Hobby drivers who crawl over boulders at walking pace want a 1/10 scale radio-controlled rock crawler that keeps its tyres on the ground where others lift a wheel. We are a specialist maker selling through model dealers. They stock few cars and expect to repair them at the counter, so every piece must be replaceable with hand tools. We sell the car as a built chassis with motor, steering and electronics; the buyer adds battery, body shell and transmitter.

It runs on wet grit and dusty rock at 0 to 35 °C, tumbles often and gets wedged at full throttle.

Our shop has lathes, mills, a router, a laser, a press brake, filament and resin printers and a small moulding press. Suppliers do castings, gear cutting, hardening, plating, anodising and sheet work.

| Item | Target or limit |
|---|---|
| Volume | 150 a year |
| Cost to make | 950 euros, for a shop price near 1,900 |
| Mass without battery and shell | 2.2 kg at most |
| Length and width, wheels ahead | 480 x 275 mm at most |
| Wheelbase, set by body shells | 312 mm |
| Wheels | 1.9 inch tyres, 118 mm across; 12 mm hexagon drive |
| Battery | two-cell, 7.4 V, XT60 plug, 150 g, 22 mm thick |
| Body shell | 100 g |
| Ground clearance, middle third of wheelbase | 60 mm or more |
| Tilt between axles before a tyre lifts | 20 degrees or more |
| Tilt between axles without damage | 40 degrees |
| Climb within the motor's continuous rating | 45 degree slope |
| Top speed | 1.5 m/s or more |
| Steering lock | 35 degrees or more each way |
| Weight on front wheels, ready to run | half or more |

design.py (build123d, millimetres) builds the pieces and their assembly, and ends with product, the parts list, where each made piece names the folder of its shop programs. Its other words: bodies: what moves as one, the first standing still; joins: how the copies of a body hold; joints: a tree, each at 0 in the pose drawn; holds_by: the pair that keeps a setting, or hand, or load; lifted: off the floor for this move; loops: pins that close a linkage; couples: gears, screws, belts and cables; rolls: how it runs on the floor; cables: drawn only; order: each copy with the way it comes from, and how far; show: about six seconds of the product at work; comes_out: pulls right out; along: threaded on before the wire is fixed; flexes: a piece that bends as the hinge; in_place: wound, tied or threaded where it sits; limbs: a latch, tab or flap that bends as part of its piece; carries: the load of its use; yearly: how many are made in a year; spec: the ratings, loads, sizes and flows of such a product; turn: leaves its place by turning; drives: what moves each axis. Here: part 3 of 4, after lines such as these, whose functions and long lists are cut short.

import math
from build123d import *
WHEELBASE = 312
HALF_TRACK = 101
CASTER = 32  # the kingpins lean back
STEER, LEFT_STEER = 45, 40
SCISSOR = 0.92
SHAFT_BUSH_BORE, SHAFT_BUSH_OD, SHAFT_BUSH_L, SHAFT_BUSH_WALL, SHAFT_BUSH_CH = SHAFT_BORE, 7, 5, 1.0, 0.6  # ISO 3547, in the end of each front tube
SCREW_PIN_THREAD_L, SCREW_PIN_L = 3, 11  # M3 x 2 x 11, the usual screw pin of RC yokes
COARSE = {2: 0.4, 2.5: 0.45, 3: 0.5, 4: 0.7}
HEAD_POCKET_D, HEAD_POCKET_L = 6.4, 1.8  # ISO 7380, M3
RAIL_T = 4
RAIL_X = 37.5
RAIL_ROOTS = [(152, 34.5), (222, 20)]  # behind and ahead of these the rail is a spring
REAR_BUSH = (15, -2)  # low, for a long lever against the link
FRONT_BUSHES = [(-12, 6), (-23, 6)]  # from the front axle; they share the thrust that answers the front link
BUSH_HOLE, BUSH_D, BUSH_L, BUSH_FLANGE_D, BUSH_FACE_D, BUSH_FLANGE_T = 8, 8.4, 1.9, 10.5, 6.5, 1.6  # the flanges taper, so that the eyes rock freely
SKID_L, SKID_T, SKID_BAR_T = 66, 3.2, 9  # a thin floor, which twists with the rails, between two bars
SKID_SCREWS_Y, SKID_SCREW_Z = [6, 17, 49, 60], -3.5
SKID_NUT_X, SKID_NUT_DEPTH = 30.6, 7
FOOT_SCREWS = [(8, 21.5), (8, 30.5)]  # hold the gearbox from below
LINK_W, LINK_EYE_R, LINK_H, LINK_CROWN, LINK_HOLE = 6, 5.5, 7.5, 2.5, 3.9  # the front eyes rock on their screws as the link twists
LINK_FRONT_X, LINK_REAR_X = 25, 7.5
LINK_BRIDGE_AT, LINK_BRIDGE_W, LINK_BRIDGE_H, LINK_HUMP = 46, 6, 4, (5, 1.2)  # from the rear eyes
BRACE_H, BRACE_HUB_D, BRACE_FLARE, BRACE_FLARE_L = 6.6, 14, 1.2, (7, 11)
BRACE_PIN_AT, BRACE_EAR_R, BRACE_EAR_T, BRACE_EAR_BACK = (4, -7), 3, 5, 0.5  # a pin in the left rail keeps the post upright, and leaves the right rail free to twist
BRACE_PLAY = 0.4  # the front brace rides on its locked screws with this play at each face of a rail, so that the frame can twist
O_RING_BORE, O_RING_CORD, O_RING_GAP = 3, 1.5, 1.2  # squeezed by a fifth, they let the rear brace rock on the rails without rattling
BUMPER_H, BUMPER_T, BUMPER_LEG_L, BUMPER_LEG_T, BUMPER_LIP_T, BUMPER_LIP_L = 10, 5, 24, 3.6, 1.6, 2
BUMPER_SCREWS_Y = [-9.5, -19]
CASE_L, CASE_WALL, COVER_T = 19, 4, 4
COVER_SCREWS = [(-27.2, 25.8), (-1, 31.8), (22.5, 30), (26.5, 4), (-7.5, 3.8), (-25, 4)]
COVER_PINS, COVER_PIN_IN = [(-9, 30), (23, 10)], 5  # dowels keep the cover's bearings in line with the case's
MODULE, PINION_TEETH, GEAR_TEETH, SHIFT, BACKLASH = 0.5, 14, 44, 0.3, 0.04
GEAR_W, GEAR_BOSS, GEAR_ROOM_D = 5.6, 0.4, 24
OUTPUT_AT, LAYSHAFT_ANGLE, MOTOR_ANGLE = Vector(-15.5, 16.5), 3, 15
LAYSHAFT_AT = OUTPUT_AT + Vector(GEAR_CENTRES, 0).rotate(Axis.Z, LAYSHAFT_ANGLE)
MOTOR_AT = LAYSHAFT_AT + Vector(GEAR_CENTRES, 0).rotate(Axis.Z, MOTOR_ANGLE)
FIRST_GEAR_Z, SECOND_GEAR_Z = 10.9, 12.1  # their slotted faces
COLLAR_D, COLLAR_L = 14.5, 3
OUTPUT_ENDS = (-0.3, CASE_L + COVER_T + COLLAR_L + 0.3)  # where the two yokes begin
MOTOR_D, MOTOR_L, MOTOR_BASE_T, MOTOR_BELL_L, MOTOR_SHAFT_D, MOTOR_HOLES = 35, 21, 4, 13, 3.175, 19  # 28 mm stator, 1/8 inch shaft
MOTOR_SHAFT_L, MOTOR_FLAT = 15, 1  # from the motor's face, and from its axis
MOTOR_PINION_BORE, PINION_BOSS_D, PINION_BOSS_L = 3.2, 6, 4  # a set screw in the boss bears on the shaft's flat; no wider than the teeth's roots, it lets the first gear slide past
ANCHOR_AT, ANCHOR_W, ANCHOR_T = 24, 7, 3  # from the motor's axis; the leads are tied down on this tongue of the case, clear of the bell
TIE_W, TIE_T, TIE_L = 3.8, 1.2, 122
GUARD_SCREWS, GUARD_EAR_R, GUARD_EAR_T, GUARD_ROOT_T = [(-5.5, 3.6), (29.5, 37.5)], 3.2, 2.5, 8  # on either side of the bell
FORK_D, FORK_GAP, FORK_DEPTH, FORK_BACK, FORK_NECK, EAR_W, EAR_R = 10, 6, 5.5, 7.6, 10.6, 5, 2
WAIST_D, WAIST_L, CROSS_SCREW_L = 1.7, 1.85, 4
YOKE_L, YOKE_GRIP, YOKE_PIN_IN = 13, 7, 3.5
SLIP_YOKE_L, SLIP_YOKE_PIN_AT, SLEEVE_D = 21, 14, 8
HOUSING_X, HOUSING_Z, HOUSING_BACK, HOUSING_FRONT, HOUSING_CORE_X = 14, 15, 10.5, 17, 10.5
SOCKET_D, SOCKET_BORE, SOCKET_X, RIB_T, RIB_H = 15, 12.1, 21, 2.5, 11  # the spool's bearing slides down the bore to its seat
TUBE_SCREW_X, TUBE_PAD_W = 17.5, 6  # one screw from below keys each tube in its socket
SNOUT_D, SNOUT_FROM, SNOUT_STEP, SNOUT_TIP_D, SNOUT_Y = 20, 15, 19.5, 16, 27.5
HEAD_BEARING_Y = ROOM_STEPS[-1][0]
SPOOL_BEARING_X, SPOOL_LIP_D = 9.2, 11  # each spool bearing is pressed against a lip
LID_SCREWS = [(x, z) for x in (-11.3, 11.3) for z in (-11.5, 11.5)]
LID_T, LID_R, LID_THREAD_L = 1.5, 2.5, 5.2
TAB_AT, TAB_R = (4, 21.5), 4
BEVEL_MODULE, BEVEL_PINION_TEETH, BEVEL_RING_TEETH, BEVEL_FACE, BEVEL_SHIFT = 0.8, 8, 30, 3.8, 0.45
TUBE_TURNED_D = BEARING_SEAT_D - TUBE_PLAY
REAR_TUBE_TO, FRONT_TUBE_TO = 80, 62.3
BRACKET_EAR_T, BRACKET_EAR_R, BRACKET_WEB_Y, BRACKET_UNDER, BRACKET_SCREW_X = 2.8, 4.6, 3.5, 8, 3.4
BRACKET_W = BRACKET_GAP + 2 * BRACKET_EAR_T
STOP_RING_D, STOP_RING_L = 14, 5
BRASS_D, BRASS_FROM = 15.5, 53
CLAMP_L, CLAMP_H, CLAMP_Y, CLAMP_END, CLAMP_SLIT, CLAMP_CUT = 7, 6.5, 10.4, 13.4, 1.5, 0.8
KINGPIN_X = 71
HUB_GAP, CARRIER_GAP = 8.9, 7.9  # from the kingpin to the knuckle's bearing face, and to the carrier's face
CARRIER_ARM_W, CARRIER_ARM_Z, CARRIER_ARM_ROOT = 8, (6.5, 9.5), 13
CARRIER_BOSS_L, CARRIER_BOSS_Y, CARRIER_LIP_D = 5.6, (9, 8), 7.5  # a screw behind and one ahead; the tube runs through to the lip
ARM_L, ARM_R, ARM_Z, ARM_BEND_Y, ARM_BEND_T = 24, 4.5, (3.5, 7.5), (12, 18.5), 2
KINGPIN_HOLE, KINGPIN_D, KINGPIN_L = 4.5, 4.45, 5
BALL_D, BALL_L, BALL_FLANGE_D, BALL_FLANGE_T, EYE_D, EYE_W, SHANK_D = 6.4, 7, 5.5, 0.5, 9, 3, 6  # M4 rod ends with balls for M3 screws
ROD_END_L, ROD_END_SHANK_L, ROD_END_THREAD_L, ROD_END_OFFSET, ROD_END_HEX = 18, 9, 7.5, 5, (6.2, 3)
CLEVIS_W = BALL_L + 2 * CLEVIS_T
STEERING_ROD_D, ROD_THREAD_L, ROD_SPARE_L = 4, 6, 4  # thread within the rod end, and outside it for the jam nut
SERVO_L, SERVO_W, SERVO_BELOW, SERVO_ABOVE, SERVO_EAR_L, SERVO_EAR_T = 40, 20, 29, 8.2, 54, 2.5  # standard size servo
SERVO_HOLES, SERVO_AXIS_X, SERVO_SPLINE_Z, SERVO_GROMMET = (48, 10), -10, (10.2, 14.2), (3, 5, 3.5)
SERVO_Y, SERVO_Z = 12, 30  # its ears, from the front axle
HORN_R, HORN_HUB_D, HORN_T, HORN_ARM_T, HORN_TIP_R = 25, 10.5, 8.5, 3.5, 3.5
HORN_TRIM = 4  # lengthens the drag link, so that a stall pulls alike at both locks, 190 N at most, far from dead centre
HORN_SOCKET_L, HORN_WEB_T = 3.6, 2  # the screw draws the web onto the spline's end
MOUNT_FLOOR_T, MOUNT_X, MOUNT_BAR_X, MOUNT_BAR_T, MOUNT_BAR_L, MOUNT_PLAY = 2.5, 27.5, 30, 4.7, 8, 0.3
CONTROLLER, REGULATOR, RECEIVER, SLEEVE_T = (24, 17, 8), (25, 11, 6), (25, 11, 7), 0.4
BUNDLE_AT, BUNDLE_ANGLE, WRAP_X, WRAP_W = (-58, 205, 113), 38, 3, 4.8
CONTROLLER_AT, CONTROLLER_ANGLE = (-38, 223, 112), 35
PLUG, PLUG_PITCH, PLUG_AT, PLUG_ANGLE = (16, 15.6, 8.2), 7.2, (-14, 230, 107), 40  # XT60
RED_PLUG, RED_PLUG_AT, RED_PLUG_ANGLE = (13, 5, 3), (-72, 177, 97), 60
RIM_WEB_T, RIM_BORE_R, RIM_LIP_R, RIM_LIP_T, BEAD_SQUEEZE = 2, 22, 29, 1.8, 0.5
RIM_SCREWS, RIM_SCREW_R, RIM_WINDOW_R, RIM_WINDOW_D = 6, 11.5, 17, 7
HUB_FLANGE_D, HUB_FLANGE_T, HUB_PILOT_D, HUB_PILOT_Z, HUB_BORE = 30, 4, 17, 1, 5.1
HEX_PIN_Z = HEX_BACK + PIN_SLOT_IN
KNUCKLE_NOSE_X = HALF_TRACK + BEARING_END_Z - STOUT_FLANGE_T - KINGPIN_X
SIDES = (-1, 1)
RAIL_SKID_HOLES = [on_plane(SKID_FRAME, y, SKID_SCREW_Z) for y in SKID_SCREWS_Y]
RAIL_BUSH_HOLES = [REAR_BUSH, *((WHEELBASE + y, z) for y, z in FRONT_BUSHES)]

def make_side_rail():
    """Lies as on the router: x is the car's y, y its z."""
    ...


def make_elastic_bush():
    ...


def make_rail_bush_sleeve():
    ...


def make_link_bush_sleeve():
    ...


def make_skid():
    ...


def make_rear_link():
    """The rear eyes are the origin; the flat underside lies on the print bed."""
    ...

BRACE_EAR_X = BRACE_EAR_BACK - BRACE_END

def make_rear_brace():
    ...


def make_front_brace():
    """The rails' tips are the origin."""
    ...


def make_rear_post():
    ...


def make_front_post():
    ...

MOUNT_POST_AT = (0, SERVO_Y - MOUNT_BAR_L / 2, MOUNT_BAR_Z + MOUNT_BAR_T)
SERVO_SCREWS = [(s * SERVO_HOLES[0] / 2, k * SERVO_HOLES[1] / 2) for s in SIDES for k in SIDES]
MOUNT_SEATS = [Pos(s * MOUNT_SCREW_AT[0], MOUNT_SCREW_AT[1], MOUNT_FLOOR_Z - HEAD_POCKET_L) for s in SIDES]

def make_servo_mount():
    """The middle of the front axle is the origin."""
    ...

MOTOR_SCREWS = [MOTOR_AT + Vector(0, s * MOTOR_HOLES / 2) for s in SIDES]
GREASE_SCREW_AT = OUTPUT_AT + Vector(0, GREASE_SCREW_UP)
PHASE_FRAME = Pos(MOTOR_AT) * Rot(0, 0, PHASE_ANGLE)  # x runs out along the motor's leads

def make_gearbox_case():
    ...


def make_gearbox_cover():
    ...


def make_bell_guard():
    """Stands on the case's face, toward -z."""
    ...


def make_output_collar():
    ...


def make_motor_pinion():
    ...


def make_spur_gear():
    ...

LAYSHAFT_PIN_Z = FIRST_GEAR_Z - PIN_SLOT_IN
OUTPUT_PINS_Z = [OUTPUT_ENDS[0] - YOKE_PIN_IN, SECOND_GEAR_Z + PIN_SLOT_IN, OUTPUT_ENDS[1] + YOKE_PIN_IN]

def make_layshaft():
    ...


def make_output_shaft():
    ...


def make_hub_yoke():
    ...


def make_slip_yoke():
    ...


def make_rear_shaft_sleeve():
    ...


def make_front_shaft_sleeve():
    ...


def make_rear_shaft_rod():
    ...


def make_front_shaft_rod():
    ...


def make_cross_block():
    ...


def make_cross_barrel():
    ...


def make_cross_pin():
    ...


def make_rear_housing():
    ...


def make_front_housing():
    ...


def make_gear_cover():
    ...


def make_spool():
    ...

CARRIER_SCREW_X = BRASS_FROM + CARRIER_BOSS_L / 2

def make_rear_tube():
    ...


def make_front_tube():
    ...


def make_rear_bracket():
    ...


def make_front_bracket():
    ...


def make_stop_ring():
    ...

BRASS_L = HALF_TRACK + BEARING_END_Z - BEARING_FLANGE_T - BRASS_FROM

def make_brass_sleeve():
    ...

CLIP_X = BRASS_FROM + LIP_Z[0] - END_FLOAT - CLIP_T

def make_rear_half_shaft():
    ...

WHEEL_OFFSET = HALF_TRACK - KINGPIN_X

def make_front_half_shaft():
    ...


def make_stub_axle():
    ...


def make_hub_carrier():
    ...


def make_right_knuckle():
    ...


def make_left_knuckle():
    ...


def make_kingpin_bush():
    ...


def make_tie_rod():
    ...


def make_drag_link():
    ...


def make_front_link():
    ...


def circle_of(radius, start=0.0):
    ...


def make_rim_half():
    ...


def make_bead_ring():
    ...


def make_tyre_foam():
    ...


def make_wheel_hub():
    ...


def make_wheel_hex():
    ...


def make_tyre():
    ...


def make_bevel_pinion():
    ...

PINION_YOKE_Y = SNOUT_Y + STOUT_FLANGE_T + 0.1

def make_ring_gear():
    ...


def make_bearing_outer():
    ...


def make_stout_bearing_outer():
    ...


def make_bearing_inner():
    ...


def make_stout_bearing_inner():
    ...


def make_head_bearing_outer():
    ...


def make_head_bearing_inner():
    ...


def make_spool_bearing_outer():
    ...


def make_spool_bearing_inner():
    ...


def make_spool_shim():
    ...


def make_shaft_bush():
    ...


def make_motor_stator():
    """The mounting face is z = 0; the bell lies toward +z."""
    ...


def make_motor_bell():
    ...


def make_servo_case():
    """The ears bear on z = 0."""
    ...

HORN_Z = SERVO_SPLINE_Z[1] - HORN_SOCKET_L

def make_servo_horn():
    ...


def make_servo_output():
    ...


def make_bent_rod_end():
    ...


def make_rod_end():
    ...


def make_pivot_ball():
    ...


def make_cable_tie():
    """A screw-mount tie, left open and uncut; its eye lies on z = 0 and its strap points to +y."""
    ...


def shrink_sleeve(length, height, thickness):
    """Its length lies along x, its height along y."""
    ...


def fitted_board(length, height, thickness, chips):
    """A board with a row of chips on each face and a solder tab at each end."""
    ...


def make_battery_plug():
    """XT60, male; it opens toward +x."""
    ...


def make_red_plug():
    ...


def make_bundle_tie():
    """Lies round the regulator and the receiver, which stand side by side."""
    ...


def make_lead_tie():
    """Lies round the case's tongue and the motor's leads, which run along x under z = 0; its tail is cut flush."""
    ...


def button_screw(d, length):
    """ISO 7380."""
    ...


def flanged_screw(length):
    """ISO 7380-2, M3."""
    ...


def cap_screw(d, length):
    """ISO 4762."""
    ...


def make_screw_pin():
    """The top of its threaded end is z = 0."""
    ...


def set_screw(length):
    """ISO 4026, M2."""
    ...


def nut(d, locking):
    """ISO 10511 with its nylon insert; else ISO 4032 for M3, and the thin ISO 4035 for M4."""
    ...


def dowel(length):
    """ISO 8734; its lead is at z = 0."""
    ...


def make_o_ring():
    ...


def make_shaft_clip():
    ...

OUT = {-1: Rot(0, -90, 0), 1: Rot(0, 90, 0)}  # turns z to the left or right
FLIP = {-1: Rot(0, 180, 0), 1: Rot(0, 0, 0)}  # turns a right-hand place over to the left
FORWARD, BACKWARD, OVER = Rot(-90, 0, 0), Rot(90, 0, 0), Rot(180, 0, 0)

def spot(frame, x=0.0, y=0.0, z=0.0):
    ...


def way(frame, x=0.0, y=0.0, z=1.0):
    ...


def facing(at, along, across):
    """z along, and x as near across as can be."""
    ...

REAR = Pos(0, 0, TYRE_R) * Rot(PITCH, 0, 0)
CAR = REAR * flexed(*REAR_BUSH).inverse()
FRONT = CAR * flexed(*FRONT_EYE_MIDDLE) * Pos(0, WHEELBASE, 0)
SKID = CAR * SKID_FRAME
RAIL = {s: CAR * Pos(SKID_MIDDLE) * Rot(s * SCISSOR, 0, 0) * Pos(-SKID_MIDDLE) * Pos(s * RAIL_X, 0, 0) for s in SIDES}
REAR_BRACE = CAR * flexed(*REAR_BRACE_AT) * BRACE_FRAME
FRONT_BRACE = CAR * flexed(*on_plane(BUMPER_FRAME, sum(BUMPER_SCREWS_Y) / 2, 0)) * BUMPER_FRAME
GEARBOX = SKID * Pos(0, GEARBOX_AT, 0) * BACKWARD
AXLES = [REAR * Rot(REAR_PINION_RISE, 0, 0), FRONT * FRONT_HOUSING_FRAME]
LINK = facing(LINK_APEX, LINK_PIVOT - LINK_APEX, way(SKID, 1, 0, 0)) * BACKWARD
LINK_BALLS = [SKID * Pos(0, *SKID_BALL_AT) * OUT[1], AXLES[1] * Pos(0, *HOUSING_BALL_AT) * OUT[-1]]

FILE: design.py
FRONT_LINK_LINE = spot(LINK_BALLS[1]) - spot(LINK_BALLS[0])
FRONT_LINK_L = round(FRONT_LINK_LINE.length - 2 * ROD_END_L)
FRONT_LINK_ENDS = [facing(spot(ball), FRONT_LINK_LINE * s, -way(LINK_BALLS[0])) * OUT[-1] for ball, s in zip(LINK_BALLS, (1, -1))]
FRONT_LINK = FRONT_LINK_ENDS[0] * Pos(FRONT_LINK_LINE.length / 2, 0, 0) * OUT[1]


def meshed(angle, line, teeth, mate):
    """The angle of a gear that meshes with one at angle; line leads from that one to it."""
    return line + 180 + 180 / mate - (angle - line) * teeth / mate


LAYSHAFT_TURN = meshed(0, LAYSHAFT_ANGLE, GEAR_TEETH, PINION_TEETH)
OUTPUT = GEARBOX * Pos(OUTPUT_AT)
LAYSHAFT = GEARBOX * Pos(LAYSHAFT_AT) * Rot(0, 0, LAYSHAFT_TURN)
MOTOR = GEARBOX * Pos(MOTOR_AT) * Rot(0, 180, 0)
MOTOR_PINION = GEARBOX * Pos(MOTOR_AT) * Pos(0, 0, FIRST_GEAR_Z - GEAR_W) * Rot(0, 0, meshed(LAYSHAFT_TURN, MOTOR_ANGLE, GEAR_TEETH, PINION_TEETH))
ROTOR = MOTOR_PINION * Pos(0, 0, GEAR_W - FIRST_GEAR_Z) * FLIP[-1]  # its flat faces the pinion's set screw


def next_fork(fork, along):
    """The fork on the far side of a cross; its shaft leaves along that direction."""
    return facing(spot(fork), -along, way(fork, 1, 0, 0).cross(along))


def cross_of(first, second):
    """A cross has its barrel in the first fork, set screw uppermost, and its pin in the second."""
    a, b = way(first, 1, 0, 0), way(second, 1, 0, 0)
    a, b = a * math.copysign(1, a.Z), b * math.copysign(1, -b.X)
    return facing(spot(first), a.cross(b), a)


OUTPUT_YOKES = [OUTPUT * Pos(0, 0, OUTPUT_ENDS[1] + YOKE_L), OUTPUT * Pos(0, 0, OUTPUT_ENDS[0] - YOKE_L) * OVER]
SHAFT_SPANS = [spot(axle, 0, PINION_YOKE_Y + YOKE_L, 0) - spot(yoke) for axle, yoke in zip(AXLES, OUTPUT_YOKES)]
SLIP_YOKES = [next_fork(yoke, span) for yoke, span in zip(OUTPUT_YOKES, SHAFT_SPANS)]
SLEEVES = [yoke * Pos(0, 0, -span.length) * OVER for yoke, span in zip(SLIP_YOKES, SHAFT_SPANS)]  # in phase with the slip yokes
PINION_YOKES = [next_fork(sleeve, way(axle, 0, -1, 0)) for sleeve, axle in zip(SLEEVES, AXLES)]
PINIONS = [yoke * Pos(0, 0, -PINION_YOKE_Y - YOKE_L) for yoke in PINION_YOKES]
SPOOLS = [axle * Rot(-math.degrees(math.atan(way(pinion, 1, 0, 0).dot(way(axle)) / way(pinion, 1, 0, 0).dot(way(axle, 1, 0, 0)))) * BEVEL_PINION_TEETH / BEVEL_RING_TEETH, 0, 0)
          for axle, pinion in zip(AXLES, PINIONS)]
RING_GEARS = [facing(spot(spool), way(spool, -1, 0, 0), way(spool, 0, 1, 0)) for spool in SPOOLS]

KINGPINS = FRONT * Rot(CASTER, 0, 0)
CARRIERS = [KINGPINS * FLIP[s] * Pos(KINGPIN_X, 0, 0) for s in SIDES]
KNUCKLES = [KINGPINS * Pos(s * KINGPIN_X, 0, 0) * Rot(0, 0, -STEER) for s in SIDES]
REAR_HALF_SHAFTS = [facing(spot(REAR), way(REAR, s, 0, 0), way(SPOOLS[0], 0, 1, 0)) for s in SIDES]
FRONT_HALF_SHAFTS = [facing(spot(FRONT, s * KINGPIN_X), way(FRONT, s, 0, 0), way(SPOOLS[1], 0, 1, 0)) for s in SIDES]
STUBS = [next_fork(shaft, way(k, s, 0, 0)) for shaft, k, s in zip(FRONT_HALF_SHAFTS, KNUCKLES, SIDES)]
WHEELS = [*(shaft * Pos(0, 0, HALF_TRACK) for shaft in REAR_HALF_SHAFTS), *(stub * OVER * Pos(0, 0, WHEEL_OFFSET) for stub in STUBS)]
CROSSES = [*map(cross_of, SLIP_YOKES, OUTPUT_YOKES), *map(cross_of, SLEEVES, PINION_YOKES), *map(cross_of, STUBS, FRONT_HALF_SHAFTS)]

SERVO_FRAME = Pos(0, SERVO_Y, SERVO_Z) * FORWARD
SERVO = FRONT * SERVO_FRAME
TIE_BALL_Z, DRAG_BALL_Z = ARM_Z[0] - BALL_L / 2, ARM_Z[0] - 1.5 * BALL_L
HORN_BALL_Z = HORN_Z + HORN_T + BALL_L / 2


def drag_ball(steer):
    """The drag link's ball on the right knuckle, seen from the servo's output."""
    on_axle = Rot(CASTER, 0, 0) * Pos(KINGPIN_X, 0, 0) * Rot(0, 0, -steer) * Pos(0, ARM_L, DRAG_BALL_Z)
    return spot((SERVO_FRAME * Pos(SERVO_AXIS_X, 0, HORN_BALL_Z)).inverse() * on_axle)


TIE_ROD_L = 2 * (KINGPIN_X - ROD_END_L)
DRAG_LINK_L = round((drag_ball(0) - Vector(0, HORN_R)).length - 2 * ROD_END_L) + HORN_TRIM


def horn_angle(steer):
    ball = drag_ball(steer)
    reach = math.hypot(ball.X, ball.Y)
    return math.degrees(math.atan2(ball.Y, ball.X) + math.acos((ball.length ** 2 + HORN_R ** 2 - (DRAG_LINK_L + 2 * ROD_END_L) ** 2) / (2 * HORN_R * reach))) - 90


SERVO_OUTPUT = SERVO * Pos(SERVO_AXIS_X, 0, 0) * Rot(0, 0, horn_angle(STEER))
HORN = SERVO_OUTPUT * Pos(0, 0, HORN_Z)
BALLS = [*(k * Pos(0, ARM_L, TIE_BALL_Z) for k in KNUCKLES), KNUCKLES[1] * Pos(0, ARM_L, DRAG_BALL_Z), SERVO_OUTPUT * Pos(0, HORN_R, HORN_BALL_Z)]
TIE_ROD_ENDS = [facing(spot(ball), way(KINGPINS, 0, 0, -s), way(KINGPINS, -s, 0, 0)) for ball, s in zip(BALLS, SIDES)]
TIE_ROD = TIE_ROD_ENDS[0] * Pos(KINGPIN_X, ROD_END_OFFSET, 0) * OUT[1]
DRAG_LINE = spot(BALLS[3]) - spot(BALLS[2])

DRAG_LINK_ENDS = [facing(spot(ball), DRAG_LINE * s, -way(ball)) * OUT[-1] for ball, s in zip(BALLS[2:], (1, -1))]
DRAG_LINK = DRAG_LINK_ENDS[0] * Pos(DRAG_LINE.length / 2, 0, 0) * OUT[1]
JAM_NUTS = [TIE_ROD_ENDS[0] * Pos(ROD_END_L, ROD_END_OFFSET, 0) * OUT[1], *(end * Pos(ROD_END_L, 0, 0) * OUT[1] for end in (DRAG_LINK_ENDS[1], FRONT_LINK_ENDS[0]))]  # one locks a rod: its far end can't spin about its ball

TUBES = [frame * OUT[s] * Rot(0, 0, 90 - 90 * s) for frame in (REAR, FRONT) for s in SIDES]
BRACKETS = [*(REAR * Pos(s * RAIL_X, 0, 0) for s in SIDES), *(FRONT * Pos(s * RAIL_X, 0, 0) * Rot(0, 0, 180) for s in SIDES)]
STOP_RINGS = [tube * Pos(0, 0, RAIL_X + BRACKET_W / 2) * Rot(0, 0, 180 - s * 45) for tube, s in zip(TUBES[2:], SIDES)]
BRASS_SLEEVES = [REAR * FLIP[s] * Pos(BRASS_FROM, 0, 0) * OUT[1] for s in SIDES]
LIDS = [axle * Pos(0, -HOUSING_BACK, 0) * BACKWARD for axle in AXLES]
POSTS = [REAR_BRACE * Pos(0, 0, BRACE_H / 2), FRONT * Pos(MOUNT_POST_AT)]
TIE = GEARBOX * Pos(*COVER_SCREWS[1], CASE_L + COVER_T)
PHASES = GEARBOX * PHASE_FRAME

BUNDLE = Pos(BUNDLE_AT) * Rot(0, 0, BUNDLE_ANGLE)
REGULATOR_PLACE, RECEIVER_PLACE = BUNDLE * BACKWARD, BUNDLE * Pos(-6, -(REGULATOR[2] + RECEIVER[2]) / 2, 0) * BACKWARD
CONTROLLER_PLACE = Pos(CONTROLLER_AT) * Rot(0, 0, CONTROLLER_ANGLE)
PLUG_PLACE = Pos(PLUG_AT) * Rot(0, 0, PLUG_ANGLE) * BACKWARD
RED_PLUG_PLACE = Pos(RED_PLUG_AT) * Rot(0, 0, RED_PLUG_ANGLE)

# Bearings, bushes and fasteners: each goes in from its own +z
BEARINGS = [*(GEARBOX * Pos(at) * end for at in (OUTPUT_AT, LAYSHAFT_AT) for end in (Pos(0, 0, CASE_WALL), Pos(0, 0, CASE_L) * OVER)),
            *(sleeve * Pos(0, 0, BRASS_L) for sleeve in BRASS_SLEEVES)]
HEAD_BEARINGS = [axle * Pos(0, HEAD_BEARING_Y, 0) * BACKWARD for axle in AXLES]
TAIL_BEARINGS = [axle * Pos(0, SNOUT_Y, 0) * FORWARD for axle in AXLES]
WHEEL_BEARINGS = [k * end for k, s in zip(KNUCKLES, SIDES) for end in (Pos(s * HUB_GAP, 0, 0) * OUT[-s], Pos(s * KNUCKLE_NOSE_X, 0, 0) * OUT[s])]
SPOOL_BEARINGS = [axle * OUT[s] * Pos(0, 0, SPOOL_BEARING_X) for axle in AXLES for s in SIDES]
SHAFT_BUSHES = [tube * Pos(0, 0, FRONT_TUBE_TO - SHAFT_BUSH_L) for tube in TUBES[2:]]
BUSHES = [*(RAIL[s] * Pos(0, *at) * OUT[k] * Pos(0, 0, RAIL_T / 2) for s in SIDES for at in RAIL_BUSH_HOLES for k in SIDES),
          *(LINK * Pos(s * LINK_REAR_X, 0, 0) * OUT[k] * Pos(0, 0, LINK_W / 2) for s in SIDES for k in SIDES)]
RAIL_FACE = RAIL_X + RAIL_T / 2
SKID_SCREWS = [SKID * Pos(s * RAIL_FACE, y, SKID_SCREW_Z + s * (y - SKID_L / 2) * math.radians(SCISSOR / 2)) * OUT[s] for y in SKID_SCREWS_Y for s in SIDES]
SKID_NUTS = [screw * Pos(0, 0, SKID_NUT_X - RAIL_FACE) for screw in SKID_SCREWS]
REAR_BRACE_SCREWS = [REAR_BRACE * OUT[s] * Pos(0, 0, RAIL_FACE + O_RING_GAP) for s in SIDES]
BRACE_PIN = REAR_BRACE * Pos(BRACE_EAR_X + BRACE_EAR_T, *BRACE_PIN_AT) * OUT[-1]
O_RINGS = [screw * Pos(0, 0, z - O_RING_GAP / 2) for screw in REAR_BRACE_SCREWS for z in (-RAIL_T - O_RING_GAP, 0)]
FRONT_BRACE_SCREWS = [FRONT_BRACE * Pos(0, y, 0) * OUT[s] * Pos(0, 0, RAIL_FACE + BRACE_PLAY) for y in BUMPER_SCREWS_Y for s in SIDES]
BUSH_SCREWS = [frame * Pos(s * RAIL_X, *at) * OUT[s] * Pos(0, 0, BRACKET_W / 2) for frame, at in ((REAR, REAR_BUSH), *((FRONT, at) for at in FRONT_BUSHES)) for s in SIDES]
RAIL_SLEEVES = [screw * Pos(0, 0, -BRACKET_W / 2) for screw in BUSH_SCREWS]
LINK_SLEEVES = [AXLES[0] * Pos(s * LINK_REAR_X, *TAB_AT) * OUT[s] for s in SIDES]
FRONT_LINK_SCREWS = [ball * Pos(0, 0, CLEVIS_W / 2) for ball in LINK_BALLS]
APEX_GRIP = 2 * LINK_REAR_X + LINK_W + 2 * BUSH_FLANGE_T
APEX_SCREW = AXLES[0] * Pos(0, *TAB_AT) * OUT[-1] * Pos(0, 0, APEX_GRIP / 2)
CLAMP_SCREWS = [REAR * Pos(s * (BRASS_FROM + CLAMP_L / 2), -CLAMP_Y, -CLAMP_H / 2) * OVER for s in SIDES]
CARRIER_SCREWS = [KINGPINS * turn * Pos(s * CARRIER_SCREW_X, 0, reach) for turn, reach in zip((BACKWARD, FORWARD), CARRIER_BOSS_Y) for s in SIDES]
TUBE_SCREWS = [tube * Pos(SOCKET_D / 2, 0, TUBE_SCREW_X) * OUT[1] for tube in TUBES]
ARM_SCREWS = [k * Pos(0, ARM_L, ARM_Z[1]) for k in KNUCKLES]
ARM_T = ARM_Z[1] - ARM_Z[0]
LOCK_NUTS = [screw * Pos(0, 0, -grip) * OVER for screws, grip in (
    (SKID_SCREWS[:2], RAIL_FACE - LINK_FRONT_X + LINK_W / 2 + 0.2), (FRONT_BRACE_SCREWS, RAIL_T + 2 * BRACE_PLAY + BUMPER_LEG_T), (BUSH_SCREWS, BRACKET_W),
    ([APEX_SCREW], APEX_GRIP), (CLAMP_SCREWS, CLAMP_H), (ARM_SCREWS[:1], ARM_T + BALL_L), (ARM_SCREWS[1:], ARM_T + 2 * BALL_L), (FRONT_LINK_SCREWS, CLEVIS_W)) for screw in screws]
KINGPIN_BUSHES = [carrier * turn * Pos(0, 0, CARRIER_ARM_Z[1]) for carrier in CARRIERS for turn in (Rot(0, 0, 0), OVER)]
KINGPIN_SCREWS = [bush * Pos(0, 0, KINGPIN_L) for bush in KINGPIN_BUSHES]
BRACKET_SCREWS = [bracket * Pos(s * BRACKET_SCREW_X, 0, -BRACKET_UNDER) * OVER for bracket in BRACKETS for s in SIDES]
LID_SCREW_PLACES = [lid * Pos(x, y, LID_T) for lid in LIDS for x, y in LID_SCREWS]
COVER_SCREW_PLACES = [GEARBOX * Pos(x, y, CASE_L + COVER_T + TIE_T * (k == 1)) for k, (x, y) in enumerate(COVER_SCREWS)]
COVER_PIN_PLACES = [GEARBOX * Pos(x, y, CASE_L - COVER_PIN_IN) for x, y in COVER_PINS]
GREASE_SCREW = GEARBOX * Pos(GREASE_SCREW_AT) * Pos(0, 0, CASE_L + COVER_T)
MOTOR_SCREW_PLACES = [GEARBOX * Pos(at) * Pos(0, 0, CASE_WALL) for at in MOTOR_SCREWS]
FOOT_SCREW_PLACES = [SKID * Pos(x, y, -SKID_T) * OVER for x, y in FOOT_SCREWS]
GUARD_SCREW_PLACES = [GEARBOX * Pos(x, y, -GUARD_EAR_T) * OVER for x, y in GUARD_SCREWS]
MOUNT_SCREWS = [FRONT * seat for seat in MOUNT_SEATS]
SERVO_SCREW_PLACES = [SERVO * Pos(x, y, SERVO_EAR_T) for x, y in SERVO_SCREWS]
POST_SCREWS = [POSTS[0] * Pos(0, 0, -BRACE_H) * OVER, POSTS[1] * Pos(0, 0, HEAD_POCKET_L - MOUNT_BAR_T) * OVER]
HORN_SCREW, HORN_BALL_SCREW = HORN * Pos(0, 0, HORN_SOCKET_L + HORN_WEB_T), BALLS[3] * Pos(0, 0, BALL_L / 2)
STOP_SCREWS = [stop * Pos(TUBE_TURNED_D / 2 + 2, 0, STOP_RING_L / 2) * OUT[1] for stop in STOP_RINGS]
PINION_SCREW = MOTOR_PINION * Pos(MOTOR_FLAT + 2, 0, GEAR_W + PINION_BOSS_L / 2) * OUT[1]
WHEEL_SCREWS = [wheel * Pos(at) * Pos(0, 0, RIM_WEB_T) for wheel in WHEELS for at in circle_of(RIM_SCREW_R)]
WHEEL_NUTS = [wheel * Pos(0, 0, HUB_PILOT_Z) for wheel in WHEELS]
CLIPS = [shaft * Pos(0, 0, CLIP_X) for shaft in REAR_HALF_SHAFTS]
ACROSS = OUT[1] * Pos(0, 0, -FORK_D / 2)  # a 10 mm pin along x
DRIVE_PINS = [OUTPUT * Pos(0, 0, OUTPUT_PINS_Z[1]) * ACROSS, LAYSHAFT * Pos(0, 0, LAYSHAFT_PIN_Z) * ACROSS, *(wheel * Pos(0, 0, HEX_PIN_Z) * ACROSS for wheel in WHEELS)]
SCREW_PINS = [yoke * Pos(-SCREW_PIN_L / 2, 0, YOKE_PIN_IN - YOKE_L) * OUT[-1] for yoke in OUTPUT_YOKES + PINION_YOKES]
BARRELS = [cross * OUT[1] for cross in CROSSES]
CROSS_PINS = [cross * FORWARD for cross in CROSSES]
CROSS_SCREWS = [barrel * Pos(0, 0, WAIST_D / 2 + CROSS_SCREW_L) for barrel in BARRELS]
ROD_PINS = [yoke * Pos(0, -SLEEVE_D / 2, -SLIP_YOKE_PIN_AT) * FORWARD for yoke in SLIP_YOKES]

if __name__ == "__main__":
    def copies(piece, places):
        return [place * piece for place in places]

    assembly = Compound(children=[
        SKID * make_skid(),  # Skid-1
        *copies(make_side_rail(), [RAIL[s] * Plane.YZ.location for s in SIDES]),  # Side rail
        *copies(make_elastic_bush(), BUSHES),  # Elastic bush
        *copies(make_rail_bush_sleeve(), RAIL_SLEEVES),  # Rail bush sleeve
        *copies(make_link_bush_sleeve(), LINK_SLEEVES),  # Link bush sleeve
        LINK * make_rear_link(),  # Rear link-1
        FRONT_LINK * make_front_link(),  # Front link-1
        *copies(make_rod_end(), FRONT_LINK_ENDS),  # Front link end
        *copies(make_pivot_ball(), LINK_BALLS),  # Front link ball
        REAR_BRACE * make_rear_brace(),  # Rear brace-1
        FRONT_BRACE * make_front_brace(),  # Front brace-1
        POSTS[0] * make_rear_post(),  # Rear post-1
        POSTS[1] * make_front_post(),  # Front post-1
        GEARBOX * make_gearbox_case(),  # Gearbox case-1
        GEARBOX * Pos(0, 0, CASE_L) * make_gearbox_cover(),  # Gearbox cover-1
        GEARBOX * make_bell_guard(),  # Bell guard-1
        MOTOR * make_motor_stator(),  # Motor stator-1
        ROTOR * make_motor_bell(),  # Motor bell-1
        MOTOR_PINION * make_motor_pinion(),  # Motor pinion-1
        LAYSHAFT * make_layshaft(),  # Layshaft-1
        OUTPUT * make_output_shaft(),  # Output shaft-1
        *copies(make_spur_gear(), [LAYSHAFT * Pos(0, 0, FIRST_GEAR_Z) * OVER, OUTPUT * Pos(0, 0, SECOND_GEAR_Z)]),  # Spur gear
        OUTPUT * Pos(0, 0, OUTPUT_ENDS[1] - COLLAR_L) * make_output_collar(),  # Output collar-1
        TIE * make_cable_tie(),  # Cable tie-1
        PHASES * Pos(ANCHOR_AT, 0, 0) * make_lead_tie(),  # Lead tie-1
        *copies(make_hub_yoke(), OUTPUT_YOKES + PINION_YOKES),  # Hub yoke
        *copies(make_slip_yoke(), SLIP_YOKES),  # Slip yoke
        SLIP_YOKES[0] * make_rear_shaft_rod(),  # Rear shaft rod-1
        SLIP_YOKES[1] * make_front_shaft_rod(),  # Front shaft rod-1
        SLEEVES[0] * make_rear_shaft_sleeve(),  # Rear shaft sleeve-1
        SLEEVES[1] * make_front_shaft_sleeve(),  # Front shaft sleeve-1
        *copies(make_cross_block(), CROSSES),  # Cross block
        *copies(make_cross_barrel(), BARRELS),  # Cross barrel
        *copies(make_cross_pin(), CROSS_PINS),  # Cross pin
        AXLES[0] * make_rear_housing(),  # Rear housing-1
        AXLES[1] * make_front_housing(),  # Front housing-1
        *copies(make_gear_cover(), LIDS),  # Gear cover
        *copies(make_bevel_pinion(), PINIONS),  # Bevel pinion
        *copies(make_ring_gear(), RING_GEARS),  # Ring gear
        *copies(make_spool(), RING_GEARS),  # Spool
        *copies(make_rear_tube(), TUBES[:2]),  # Rear tube
        *copies(make_front_tube(), TUBES[2:]),  # Front tube
        *copies(make_rear_bracket(), BRACKETS[:2]),  # Rear rail bracket
        *copies(make_front_bracket(), BRACKETS[2:]),  # Front rail bracket
        *copies(make_stop_ring(), STOP_RINGS),  # Stop ring
        *copies(make_brass_sleeve(), BRASS_SLEEVES),  # Brass sleeve
        *copies(make_rear_half_shaft(), REAR_HALF_SHAFTS),  # Rear half shaft
        *copies(make_front_half_shaft(), FRONT_HALF_SHAFTS),  # Front half shaft
        *copies(make_stub_axle(), STUBS),  # Stub axle
        *copies(make_hub_carrier(), CARRIERS),  # Hub carrier
        KNUCKLES[0] * make_left_knuckle(),  # Left knuckle-1
        KNUCKLES[1] * make_right_knuckle(),  # Right knuckle-1
        *copies(make_kingpin_bush(), KINGPIN_BUSHES),  # Kingpin bush
        FRONT * make_servo_mount(),  # Servo mount-1
        SERVO * make_servo_case(),  # Servo case-1
        SERVO_OUTPUT * make_servo_output(),  # Servo output-1
        HORN * make_servo_horn(),  # Servo horn-1
        TIE_ROD * make_tie_rod(),  # Tie rod-1
        DRAG_LINK * make_drag_link(),  # Drag link-1
        *copies(make_bent_rod_end(), TIE_ROD_ENDS),  # Tie rod end
        *copies(make_rod_end(), DRAG_LINK_ENDS),  # Drag link end
        *copies(make_pivot_ball(), BALLS[:2]),  # Tie rod ball
        *copies(make_pivot_ball(), BALLS[2:]),  # Drag link ball
        *copies(nut(4, False), JAM_NUTS),  # Jam nut
        *copies(make_wheel_hex(), WHEELS),  # Wheel hex
        *copies(make_wheel_hub(), WHEELS),  # Wheel hub
        *copies(make_rim_half(), [wheel * turn for wheel in WHEELS for turn in (OVER, Rot(0, 0, 0))]),  # Rim half
        *copies(make_bead_ring(), WHEELS),  # Bead ring
        *copies(make_tyre_foam(), WHEELS),  # Tyre foam
        *copies(make_tyre(), WHEELS),  # Tyre
        CONTROLLER_PLACE * fitted_board(*CONTROLLER, 3),  # Speed controller board-1
        CONTROLLER_PLACE * shrink_sleeve(*CONTROLLER),  # Speed controller sleeve-1
        REGULATOR_PLACE * fitted_board(*REGULATOR, 2),  # Regulator board-1
        REGULATOR_PLACE * shrink_sleeve(*REGULATOR),  # Regulator sleeve-1
        RECEIVER_PLACE * fitted_board(*RECEIVER, 2),  # Receiver board-1
        RECEIVER_PLACE * shrink_sleeve(*RECEIVER),  # Receiver sleeve-1
        BUNDLE * Pos(WRAP_X, 0, 0) * make_bundle_tie(),  # Bundle tie-1
        PLUG_PLACE * make_battery_plug(),  # Battery plug-1
        RED_PLUG_PLACE * make_red_plug(),  # Accessory plug-1
        *copies(make_bearing_outer(), BEARINGS),  # Bearing outer
        *copies(make_bearing_inner(), BEARINGS),  # Bearing inner
        *copies(make_spool_bearing_outer(), SPOOL_BEARINGS),  # Spool bearing outer
        *copies(make_spool_bearing_inner(), SPOOL_BEARINGS),  # Spool bearing inner
        *copies(make_spool_shim(), SPOOL_BEARINGS),  # Spool shim
        *copies(make_head_bearing_outer(), HEAD_BEARINGS),  # Head bearing outer
        *copies(make_head_bearing_inner(), HEAD_BEARINGS),  # Head bearing inner
        *copies(make_stout_bearing_outer(), TAIL_BEARINGS),  # Tail bearing outer
        *copies(make_stout_bearing_inner(), TAIL_BEARINGS),  # Tail bearing inner
        *copies(make_stout_bearing_outer(), WHEEL_BEARINGS),  # Wheel bearing outer
        *copies(make_stout_bearing_inner(), WHEEL_BEARINGS),  # Wheel bearing inner
        *copies(make_shaft_bush(), SHAFT_BUSHES),  # Shaft bush
        *copies(dowel(10), DRIVE_PINS),  # Drive pin
        *copies(make_screw_pin(), SCREW_PINS),  # Screw pin
        *copies(set_screw(CROSS_SCREW_L), CROSS_SCREWS),  # Cross screw
        *copies(dowel(8), COVER_PIN_PLACES),  # Cover pin
        BRACE_PIN * dowel(10),  # Brace pin-1
        *copies(dowel(8), ROD_PINS),  # Rod pin
        *copies(make_shaft_clip(), CLIPS),  # Shaft clip
        *copies(flanged_screw(25), SKID_SCREWS[:2]),  # Link screw
        *copies(flanged_screw(10), SKID_SCREWS[2:]),  # Skid screw
        *copies(nut(3, False), SKID_NUTS),  # Skid nut
        *copies(button_screw(3, 14), REAR_BRACE_SCREWS + POST_SCREWS),  # Brace screw
        *copies(make_o_ring(), O_RINGS),  # Brace ring
        *copies(flanged_screw(14), FRONT_BRACE_SCREWS),  # Bumper screw
        *copies(button_screw(3, 18), BUSH_SCREWS),  # Bush screw
        *copies(button_screw(3, 18), FRONT_LINK_SCREWS),  # Front link screw
        APEX_SCREW * button_screw(3, 30),  # Apex screw-1
        *copies(button_screw(3, 12), CLAMP_SCREWS),  # Clamp screw
        ARM_SCREWS[0] * button_screw(3, 16),  # Left arm screw-1
        ARM_SCREWS[1] * button_screw(3, 25),  # Right arm screw-1
        *copies(nut(3, True), LOCK_NUTS),  # Lock nut
        *copies(button_screw(3, 8), KINGPIN_SCREWS),  # Kingpin screw
        *copies(button_screw(2.5, 4), TUBE_SCREWS),  # Tube screw
        *copies(cap_screw(2, 5), BRACKET_SCREWS),  # Bracket screw
        *copies(cap_screw(2.5, 6), CARRIER_SCREWS[:2]),  # Carrier screw
        *copies(button_screw(2.5, 5), CARRIER_SCREWS[2:]),  # Carrier front screw
        *copies(cap_screw(2, 6), LID_SCREW_PLACES),  # Gear cover screw
        *copies(button_screw(2.5, 12), COVER_SCREW_PLACES),  # Gearbox screw
        GREASE_SCREW * button_screw(2.5, 4),  # Grease screw-1
        *copies(button_screw(2.5, 8), GUARD_SCREW_PLACES),  # Guard screw
        *copies(button_screw(3, 8), MOTOR_SCREW_PLACES),  # Motor screw
        *copies(button_screw(3, 8), MOUNT_SCREWS),  # Mount screw
        *copies(button_screw(3, 10), FOOT_SCREW_PLACES + SERVO_SCREW_PLACES),  # Plastic screw
        HORN_SCREW * button_screw(3, 6),  # Horn screw-1
        HORN_BALL_SCREW * button_screw(3, 10),  # Ball screw-1
        *copies(set_screw(2), [*STOP_SCREWS, PINION_SCREW]),  # Set screw
        *copies(button_screw(3, 8), WHEEL_SCREWS),  # Rim screw
        *copies(nut(4, True), WHEEL_NUTS),  # Wheel nut
    ])


# ---------------------------------------------------------------- the product

def n(name, *numbers):
    """Copies by their numbers."""
    return [f"{name}-{k}" for group in numbers for k in (group if isinstance(group, range) else [group])]


def to(first, last):
    return range(first, last + 1)


def made(name, material, finish):
    return {name: {"folder": name.lower().replace(" ", "_"), "material": material, "finish": finish}}


def thread(d, start, end, male=False, forming=False):
    return {"male": male, "d": d, "pitch": COARSE[d] * (-1 if forming else 1), "from": list(start), "to": list(end)}


def screw(size, finish="blackened steel"):
    return {"bought": size, "finish": finish}


def flanged(length):
    return {"bought": f"flanged button head screw M3 x {length}, ISO 7380-2", "material": "steel", "finish": "blackened steel", "threads": [thread(3, (0, 0, 0), (0, 0, -length), male=True)]}


def forming_screw(d, length):
    return {"bought": f"thread-forming button head screw for plastics {d} x {length}", "material": "steel", "finish": "blackened steel",
            "threads": [thread(d, (0, 0, 0), (0, 0, -length), male=True, forming=True)]}


def unit(name, material, finish, grams, **more):
    return {"bought": name, "material": material, "finish": finish, "grams": grams, **more}


def bearing(name, size, outer_grams, inner_grams):
    return {f"{name} {part}": unit(size, "bearing steel", "steel", grams) for part, grams in (("outer", outer_grams), ("inner", inner_grams))}


def pin(length):
    return unit(f"hardened dowel pin 2 m6 x {length}, steel, ISO 8734", "hardened steel, 60 HRC", "ground steel", 0.025 * length)


def rod_end_thread(offset):
    return [thread(STEERING_ROD_D, (ROD_END_L, offset, 0), (ROD_END_L - ROD_END_THREAD_L, offset, 0))]


def pairs(first, second, how):
    return [[a, b, how] for a, b in zip(first, second, strict=True)]


def twice(copies):
    return [c for c in copies for _ in range(2)]


def hinge(name, on, moves, frame, axis=(0, 0, 1), **more):
    return {"name": name, "type": "hinge", "on": on, "moves": moves, "at": spot(frame), "axis": way(frame, *axis), **more}


def put(copies, source=None, travel=20):
    step = {"put": copies if isinstance(copies, list) else [copies]}
    return step if source is None else {**step, "from": source, "travel": travel}


def each(name, places, numbers, travel=15, sign=1, first=1):
    """One step a copy, from its own +z; places[0] is the copy numbered first."""
    return [put(n(name, k), way(places[k - first]) * sign, travel) for k in numbers]


def bearings(name, places, *numbers):
    return [put([f"{name} outer-{k}", f"{name} inner-{k}"], way(places[k - 1]), 35) for k in numbers]


def lead(d, colours, *points, across=(0, 0, 1), on_axle=0):
    """Cores that run side by side through the points; the first on_axle of these move with the front axle. Where they twist, across is a list, one for each point."""
    path = [Vector(p) for p in points]
    sides = across if isinstance(across, list) else [across] * len(path)
    ways = [(path[min(k + 1, len(path) - 1)] - path[max(k - 1, 0)]).normalized() for k in range(len(path))]
    return [{"d": d, "finish": colour, "through": [["front axle" if k < on_axle else "frame", p + Vector(side) * d * (core - (len(colours) - 1) / 2), along]
                                                   for k, (p, along, side) in enumerate(zip(path, ways, sides, strict=True))]} for core, colour in enumerate(colours)]


def group(name, *steps):
    return {"group": name, "steps": list(steps)}


STEEL, GEAR_STEEL, ALLOY, BRASS = "alloy steel 42CrMo4", "case-hardening steel 16MnCr5", "aluminium 6061-T6", "brass C360"
BLACK_PRINT, BLACK_STEEL, BLACK_ALLOY, RED_ALLOY = "#1c1d1f plastic", "blackened steel", "#17181a anodised", "#8e1220 anodised"
BLACK, RED, WHITE = "black rubber", "#b3121f rubber", "white rubber"
MOTOR_NAME = "brushless outrunner motor 2809, 1800 KV, 7.4 V, 25 A, shaft 3.175 x 15 with a flat"
SERVO_NAME = "brushless standard servo, steel gears, 25 tooth spline, 3.5 N m at 6 V, 4 A, IP67"
CONTROLLER_NAME = "sensorless brushless speed controller, 7.4 V, 40 A, splashproof, with drag brake, motor current limit set to 25 A and protection: low voltage, over-current, temperature and stall cut-off"
REGULATOR_NAME = "switching regulator, 7.4 V in, 6 V 5 A out"
RECEIVER_NAME = "2.4 GHz receiver, 3 channels with failsafe, 6 V"
TIE_END_NAME, DRAG_END_NAME = "offset rod end M4, aluminium, with flanged hardened ball for M3", "rod end M4, nylon, with flanged hardened ball for M3"
STOUT_NAME = "flanged ball bearing F695ZZ, 5 x 13 x 4"
BEVEL_NAME = "bevel gear set 30T and 8T, module 0.8, hardened"

GEARBOX_RATIO, AXLE_RATIO = (GEAR_TEETH / PINION_TEETH) ** 2, BEVEL_RING_TEETH / BEVEL_PINION_TEETH
LEFT_LOCK, STRAIGHT = (horn_angle(steer) - horn_angle(STEER) for steer in (-LEFT_STEER, 0))


def wheel_copies(k):
    return [*n("Wheel hex", k), *n("Drive pin", 2 + k), *n("Wheel hub", k), *n("Rim half", 2 * k - 1, 2 * k), *n("Bead ring", k), *n("Tyre foam", k), *n("Tyre", k),
            *n("Rim screw", to(6 * k - 5, 6 * k)), *n("Wheel nut", k)]


def cross_copies(k):
    return [f"Cross {part}-{k}" for part in ("block", "barrel", "pin", "screw")]


def cross_steps(k):
    """The block goes into the fork that takes its barrel."""
    fork = [*SLIP_YOKES, *SLEEVES, *STUBS][k - 1]
    return [put(n("Cross block", k), way(fork), 12), *each("Cross barrel", BARRELS, [k])]


def close_cross(k):
    """The pin slides in by hand, and the set screw locks it."""
    return [*each("Cross pin", CROSS_PINS, [k]), *each("Cross screw", CROSS_SCREWS, [k], 8)]


def axle_steps(k, end):
    """What both axles share; k is 1 at the rear and 2 at the front."""
    axle, pair = AXLES[k - 1], (2 * k - 1, 2 * k)
    return [
        put(f"{end} housing-1"), *bearings("Head bearing", HEAD_BEARINGS, k), *bearings("Tail bearing", TAIL_BEARINGS, k),
        put(n("Bevel pinion", k), way(axle, 0, -1, 0), 50), put(n("Hub yoke", 2 + k), way(axle, 0, 1, 0), 12), *each("Screw pin", SCREW_PINS, [2 + k]),
        put(n("Ring gear", k), way(axle, 0, -1, 0), 30), put(n("Spool", k), way(axle, 1, 0, 0), 40),
        *each("Spool shim", SPOOL_BEARINGS, pair, 20), *bearings("Spool bearing", SPOOL_BEARINGS, *pair),
        *each(f"{end} tube", TUBES[2 * k - 2:], (1, 2)), *each("Tube screw", TUBE_SCREWS, pair),
        put(n("Gear cover", k), way(axle, 0, -1, 0), 10), *each("Gear cover screw", LID_SCREW_PLACES, to(4 * k - 3, 4 * k)),
        *each(f"{end} rail bracket", TUBES[2 * k - 2:], (1, 2), 60), *each("Bracket screw", BRACKET_SCREWS, to(4 * k - 3, 4 * k))]


def with_nuts(name, places, numbers, first_nut):
    return [*each(name, places, numbers, 35), *each("Lock nut", LOCK_NUTS, to(first_nut, first_nut + len(numbers) - 1), 9)]


def shaft_group(k, end):
    """The middle of a driveshaft is slid together and takes both crosses."""
    yoke = SLIP_YOKES[k - 1]
    return group(f"{end.lower()} driveshaft", put(n("Slip yoke", k)), put(f"{end} shaft rod-1", -way(yoke), 20), *each("Rod pin", ROD_PINS, [k]), put(f"{end} shaft sleeve-1", -way(yoke), 50),
                 *cross_steps(k), *cross_steps(k + 2))


def corner_steps(k, side):
    """A front half shaft with its joint, then the knuckle; k is 1 on the left and 2 on the right."""
    name, outward = f"{side.lower()} half shaft", -way(STUBS[k - 1])
    return [group(name, put(n("Stub axle", k)), *cross_steps(4 + k), put(n("Front half shaft", k), -way(FRONT_HALF_SHAFTS[k - 1]), 12), *close_cross(4 + k)),
            put("@" + name, way(FRONT_HALF_SHAFTS[k - 1]), 80),
            group(f"{side.lower()} knuckle", put(f"{side} knuckle-1"), *bearings("Wheel bearing", WHEEL_BEARINGS, 2 * k - 1, 2 * k)), put(f"@{side.lower()} knuckle", outward, 45),
            *each("Kingpin bush", KINGPIN_BUSHES, (2 * k - 1, 2 * k), 8), *each("Kingpin screw", KINGPIN_SCREWS, (2 * k - 1, 2 * k), 10)]


def rod_group(name, ends, jam_nut):
    return group(name.lower(), put(f"{name}-1"), *each("Jam nut", JAM_NUTS, [jam_nut], 10, -1),
                 *(put([f"{name} end-{k}", f"{name} ball-{k}"], way(ends[k - 1], -1, 0, 0), 10) for k in (1, 2)))


def wheel_steps(k):
    outward = way(WHEELS[k - 1])
    return [group(f"wheel {k}", put(n("Tyre foam", k)), put(n("Bead ring", k), outward, 40), put(n("Tyre", k), outward, 50),
                  put(n("Rim half", 2 * k - 1), -outward, 30), put(n("Rim half", 2 * k), outward, 30), put(n("Wheel hub", k), -outward, 30),
                  *each("Rim screw", WHEEL_SCREWS, to(6 * k - 5, 6 * k))),
            *each("Drive pin", DRIVE_PINS, [2 + k]), *each("Wheel hex", WHEELS, [k], 25), put(f"@wheel {k}", outward, 40), *each("Wheel nut", WHEEL_NUTS, [k])]


def limb(name, s, span, root, axis, twist, more, copies):
    """The length of rail within span bends and twists about an axis through its root."""
    return {"name": name, "of": f"Side rail-{SIDES.index(s) + 1}", "box": [[span[0], -WHEELBASE, -RAIL_T], [span[1], WHEELBASE, RAIL_T]],
            "at": root, "axis": axis, "range": [twist[0] - more, twist[1] + more], "with": copies}


def toward(root, eye, roll):
    """The line from an arm's root to the axle's axis of twist, beside the arm's bush."""
    at, along = roll
    line = (root - at - along * (eye - at).dot(along)).normalized()
    return line * math.copysign(1, line.dot(along))


REAR_ARM, FRONT_ARM, FRONT_TIP = ({-1: f"polycarbonate rail's {part} left", 1: f"polycarbonate rail's {part} right"} for part in ("arm, rear", "arm, front", "tip, front"))
REAR_EYE = {s: spot(REAR, s * RAIL_X, *REAR_BUSH) for s in SIDES}
FRONT_EYES_AT = {s: [spot(FRONT, s * RAIL_X, *at) for at in FRONT_BUSHES] for s in SIDES}
REAR_REACH = spot(CAR, 0, *RAIL_ROOTS[0]) - spot(REAR, 0, *REAR_BUSH)  # from the bushes to the arms' roots
FRONT_REACH = spot(CAR, 0, *RAIL_SKID_HOLES[-1]) - spot(FRONT, 0, *FRONT_BUSHES[1])
REAR_ROLL = (spot(LINK, 0, LINK_BRIDGE_AT, LINK_BRIDGE_H / 2 - LINK_EYE_R), REAR_REACH.normalized())
FRONT_ROLL = (spot(FRONT, 0, *FRONT_BUSHES[1]), (spot(FRONT, 0, *FRONT_BUSHES[1]) - spot(LINK_BALLS[0])).normalized())  # through the front link's upper ball
FRONT_ARM_AXIS = {s: toward(FRONT_EYES_AT[s][1] + FRONT_REACH, FRONT_EYES_AT[s][1], FRONT_ROLL) for s in SIDES}
ON_THE_FLAT = {"rear twist": 0, "front twist": 0}
UNTWIST = 6.8
EAR_X = (FORK_GAP + FORK_D) / 4
UP = way(SKID)
product = {
    "name": "1/10 RC rock crawler on a flexible polycarbonate chassis",
    "yearly": 150,
    "pieces": {
        **made("Side rail", "PC", "#d9dbe6 plastic"),
        **made("Elastic bush", "rubber NR", "black rubber"), **made("Tyre foam", "foam", "grey foam"),
        **{k: v for name in ("Skid", "Rear link", "Rear brace", "Front brace", "Rear post", "Front post", "Servo mount") for k, v in made(name, "PETG", BLACK_PRINT).items()},
        **made("Gearbox case", "ASA", BLACK_PRINT), **made("Gearbox cover", "ASA", BLACK_PRINT), **made("Bell guard", "ASA", BLACK_PRINT),  # the motor warms them
        **made("Output collar", "PETG", "#b8941a plastic"),
        **{k: v for name in ("Motor pinion", "Layshaft", "Spur gear") for k, v in made(name, GEAR_STEEL, "steel").items()},
        # 42CrMo4 is bought quenched and tempered: to 35 HRC for half shafts and stub axles, which may carry the whole drive to one wheel
        **{k: v for name in ("Output shaft", "Hub yoke", "Slip yoke", "Rear shaft rod", "Front shaft rod", "Rear shaft sleeve", "Front shaft sleeve", "Spool", "Rear half shaft",
                             "Front half shaft", "Stub axle", "Cross block", "Rear tube", "Front tube") for k, v in made(name, STEEL, BLACK_STEEL).items()},
        **made("Cross barrel", "tool steel O1", "steel"), **made("Cross pin", "tool steel O1", "steel"),
        **made("Tie rod", STEEL, "nickel"), **made("Drag link", STEEL, "nickel"), **made("Front link", STEEL, "nickel"),
        **{k: v for name in ("Kingpin bush", "Rail bush sleeve", "Link bush sleeve") for k, v in made(name, "stainless steel 303", "stainless steel").items()},
        **{k: v for name in ("Rear housing", "Front housing", "Wheel hub", "Rim half", "Bead ring") for k, v in made(name, ALLOY, BLACK_ALLOY).items()},
        **{k: v for name in ("Gear cover", "Rear rail bracket", "Front rail bracket") for k, v in made(name, ALLOY, RED_ALLOY).items()},
        **made("Stop ring", ALLOY, "#1486a8 anodised"),
        **made("Wheel hex", ALLOY, "aluminium"),
        **{k: v for name in ("Brass sleeve", "Hub carrier", "Left knuckle", "Right knuckle") for k, v in made(name, BRASS, "brass").items()},
        "Tyre": unit("1.9 inch crawler tyre, 118 x 43", "rubber NR", "#252728 rubber", 94),
        "Servo horn": unit("servo horn, aluminium, 25 tooth spline, 25 mm, tapped M3", ALLOY, BLACK_ALLOY, 3, threads=[thread(3, (0, HORN_R, HORN_T), (0, HORN_R, HORN_T - HORN_ARM_T))]),
        "Motor stator": unit(MOTOR_NAME, "aluminium and copper", "aluminium", 36, threads=[thread(3, (0, s * MOTOR_HOLES / 2, 0), (0, s * MOTOR_HOLES / 2, MOTOR_BASE_T)) for s in SIDES]),
        "Motor bell": unit(MOTOR_NAME, "steel", BLACK_STEEL, 26),
        "Servo case": unit(SERVO_NAME, "aluminium", "#26272a paint", 80),
        "Servo output": unit(SERVO_NAME, "steel", "steel", 3, threads=[thread(3, (0, 0, SERVO_SPLINE_Z[1]), (0, 0, SERVO_SPLINE_Z[1] - 7))]),
        "Bevel pinion": unit(BEVEL_NAME, "steel", "steel", 4),  # this shop cuts no bevel teeth
        "Ring gear": unit(BEVEL_NAME, "steel", "steel", 9),
        "Tie rod end": unit(TIE_END_NAME, "aluminium", "#55585c anodised", 1.1, threads=rod_end_thread(ROD_END_OFFSET)),
        "Tie rod ball": unit(TIE_END_NAME, "hardened steel", "steel", 0.9),
        **{f"{name} end": unit(DRAG_END_NAME, "PA6", "black plastic", 0.5, threads=rod_end_thread(0)) for name in ("Drag link", "Front link")},
        **{f"{name} ball": unit(DRAG_END_NAME, "hardened steel", "steel", 0.9) for name in ("Drag link", "Front link")},
        "Cable tie": unit("cable tie 3.8 x 120 with screw eye, nylon", "PA66", "black plastic", 0.8),
        "Lead tie": unit("cable tie 2.5 x 100, black UV-stabilised nylon", "PA66", "black plastic", 0.3),
        "Speed controller board": unit(CONTROLLER_NAME, "FR4", "green", 6), "Speed controller sleeve": unit(CONTROLLER_NAME, "polyolefin", "black plastic", 1),
        "Regulator board": unit(REGULATOR_NAME, "FR4", "green", 3), "Regulator sleeve": unit(REGULATOR_NAME, "polyolefin", "#d6cf3c plastic", 0.5),
        "Receiver board": unit(RECEIVER_NAME, "FR4", "green", 2), "Receiver sleeve": unit(RECEIVER_NAME, "polyolefin", "black plastic", 0.5),
        "Bundle tie": unit("cable tie 4.8 x 100, nylon", "PA66", "#2c2e30 plastic", 0.5),
        "Battery plug": unit("battery connector XT60, male, 60 A", "PA6", "#f0c000 plastic", 3.5),
        "Accessory plug": unit("connector JST RCY, 2 pins, 3 A", "PA66", "#b3121f plastic", 0.3),
        **bearing("Bearing", "flanged ball bearing MF105ZZ, 5 x 10 x 4", 0.9, 0.5),
        **bearing("Tail bearing", STOUT_NAME, 1.9, 0.8), **bearing("Wheel bearing", STOUT_NAME, 1.9, 0.8),
        **bearing("Head bearing", "ball bearing 625ZZ, 5 x 16 x 5", 3.5, 1.4),
        **bearing("Spool bearing", "ball bearing MR128ZZ, 8 x 12 x 3.5", 0.6, 0.4),
        "Spool shim": unit("shim ring 8 x 10 x 1, steel", "steel", "steel", 0.2),
        "Shaft bush": unit("wrapped composite bush 5 x 7 x 5", "mild steel strip with sintered bronze and PTFE lining", "tin-plated steel", 0.71),
        "Drive pin": pin(10), "Brace pin": pin(10), "Rod pin": pin(8), "Cover pin": pin(8),
        "Screw pin": unit("screw pin M3 x 2 x 11, hardened", "hardened steel", BLACK_STEEL, 0.35, threads=[thread(3, (0, 0, 0), (0, 0, -SCREW_PIN_THREAD_L), male=True)]),
        "Shaft clip": {"bought": "DIN6799 4"},
        "Brace ring": {"bought": "ORING 3x1.5", "material": "rubber EPDM", "finish": BLACK},
        # Machine screws are of class 10.9 or better, the rim screws of A2. Those without a lock nut have a nylon patch: liquid locker would craze the rails.
        "Link screw": flanged(25), "Skid screw": flanged(10), "Skid nut": {"bought": "ISO4032 M3"},
        "Brace screw": forming_screw(3, 14), "Bumper screw": flanged(14), "Bush screw": screw("ISO7380 M3x18", "zinc steel"), "Front link screw": screw("ISO7380 M3x18", "zinc steel"),
        "Apex screw": screw("ISO7380 M3x30", "zinc steel"), "Clamp screw": screw("ISO7380 M3x12", "zinc steel"),
        "Left arm screw": screw("ISO7380 M3x16"), "Right arm screw": screw("ISO7380 M3x25"), "Lock nut": {"bought": "ISO10511 M3"},
        "Kingpin screw": screw("ISO7380 M3x8"), "Tube screw": screw("ISO7380 M2.5x4"), "Bracket screw": screw("ISO4762 M2x5"),
        "Carrier screw": screw("ISO4762 M2.5x6"), "Carrier front screw": screw("ISO7380 M2.5x5"), "Cross screw": screw("ISO4026 M2x4"), "Gear cover screw": screw("ISO4762 M2x6"),
        "Gearbox screw": forming_screw(2.5, 12), "Grease screw": forming_screw(2.5, 4), "Guard screw": forming_screw(2.5, 8), "Motor screw": screw("ISO7380 M3x8"), "Mount screw": screw("ISO7380 M3x8"), "Plastic screw": forming_screw(3, 10),
        "Horn screw": screw("ISO7380 M3x6"), "Ball screw": screw("ISO7380 M3x10"), "Set screw": screw("ISO4026 M2x2"),
        "Rim screw": screw("ISO7380 M3x8", "stainless steel"), "Wheel nut": {"bought": "ISO10511 M4"}, "Jam nut": {"bought": "ISO4035 M4"},
    },
    "bodies": {
        "frame": [],
        "rotor": ["Motor bell-1", "Motor pinion-1", "Set screw-3"],
        "layshaft": ["Layshaft-1", "Spur gear-1", "Drive pin-2", *n("Bearing inner", 3, 4)],
        "output": ["Output shaft-1", "Spur gear-2", "Output collar-1", *n("Hub yoke", 1, 2), *n("Screw pin", 1, 2), "Drive pin-1", *n("Bearing inner", 1, 2)],
        "rear link": ["Rear link-1"],
        "rear link's eyes": n("Elastic bush", to(13, 16)),
        "front link": ["Front link-1", *n("Front link end", 1, 2), "Jam nut-3"],
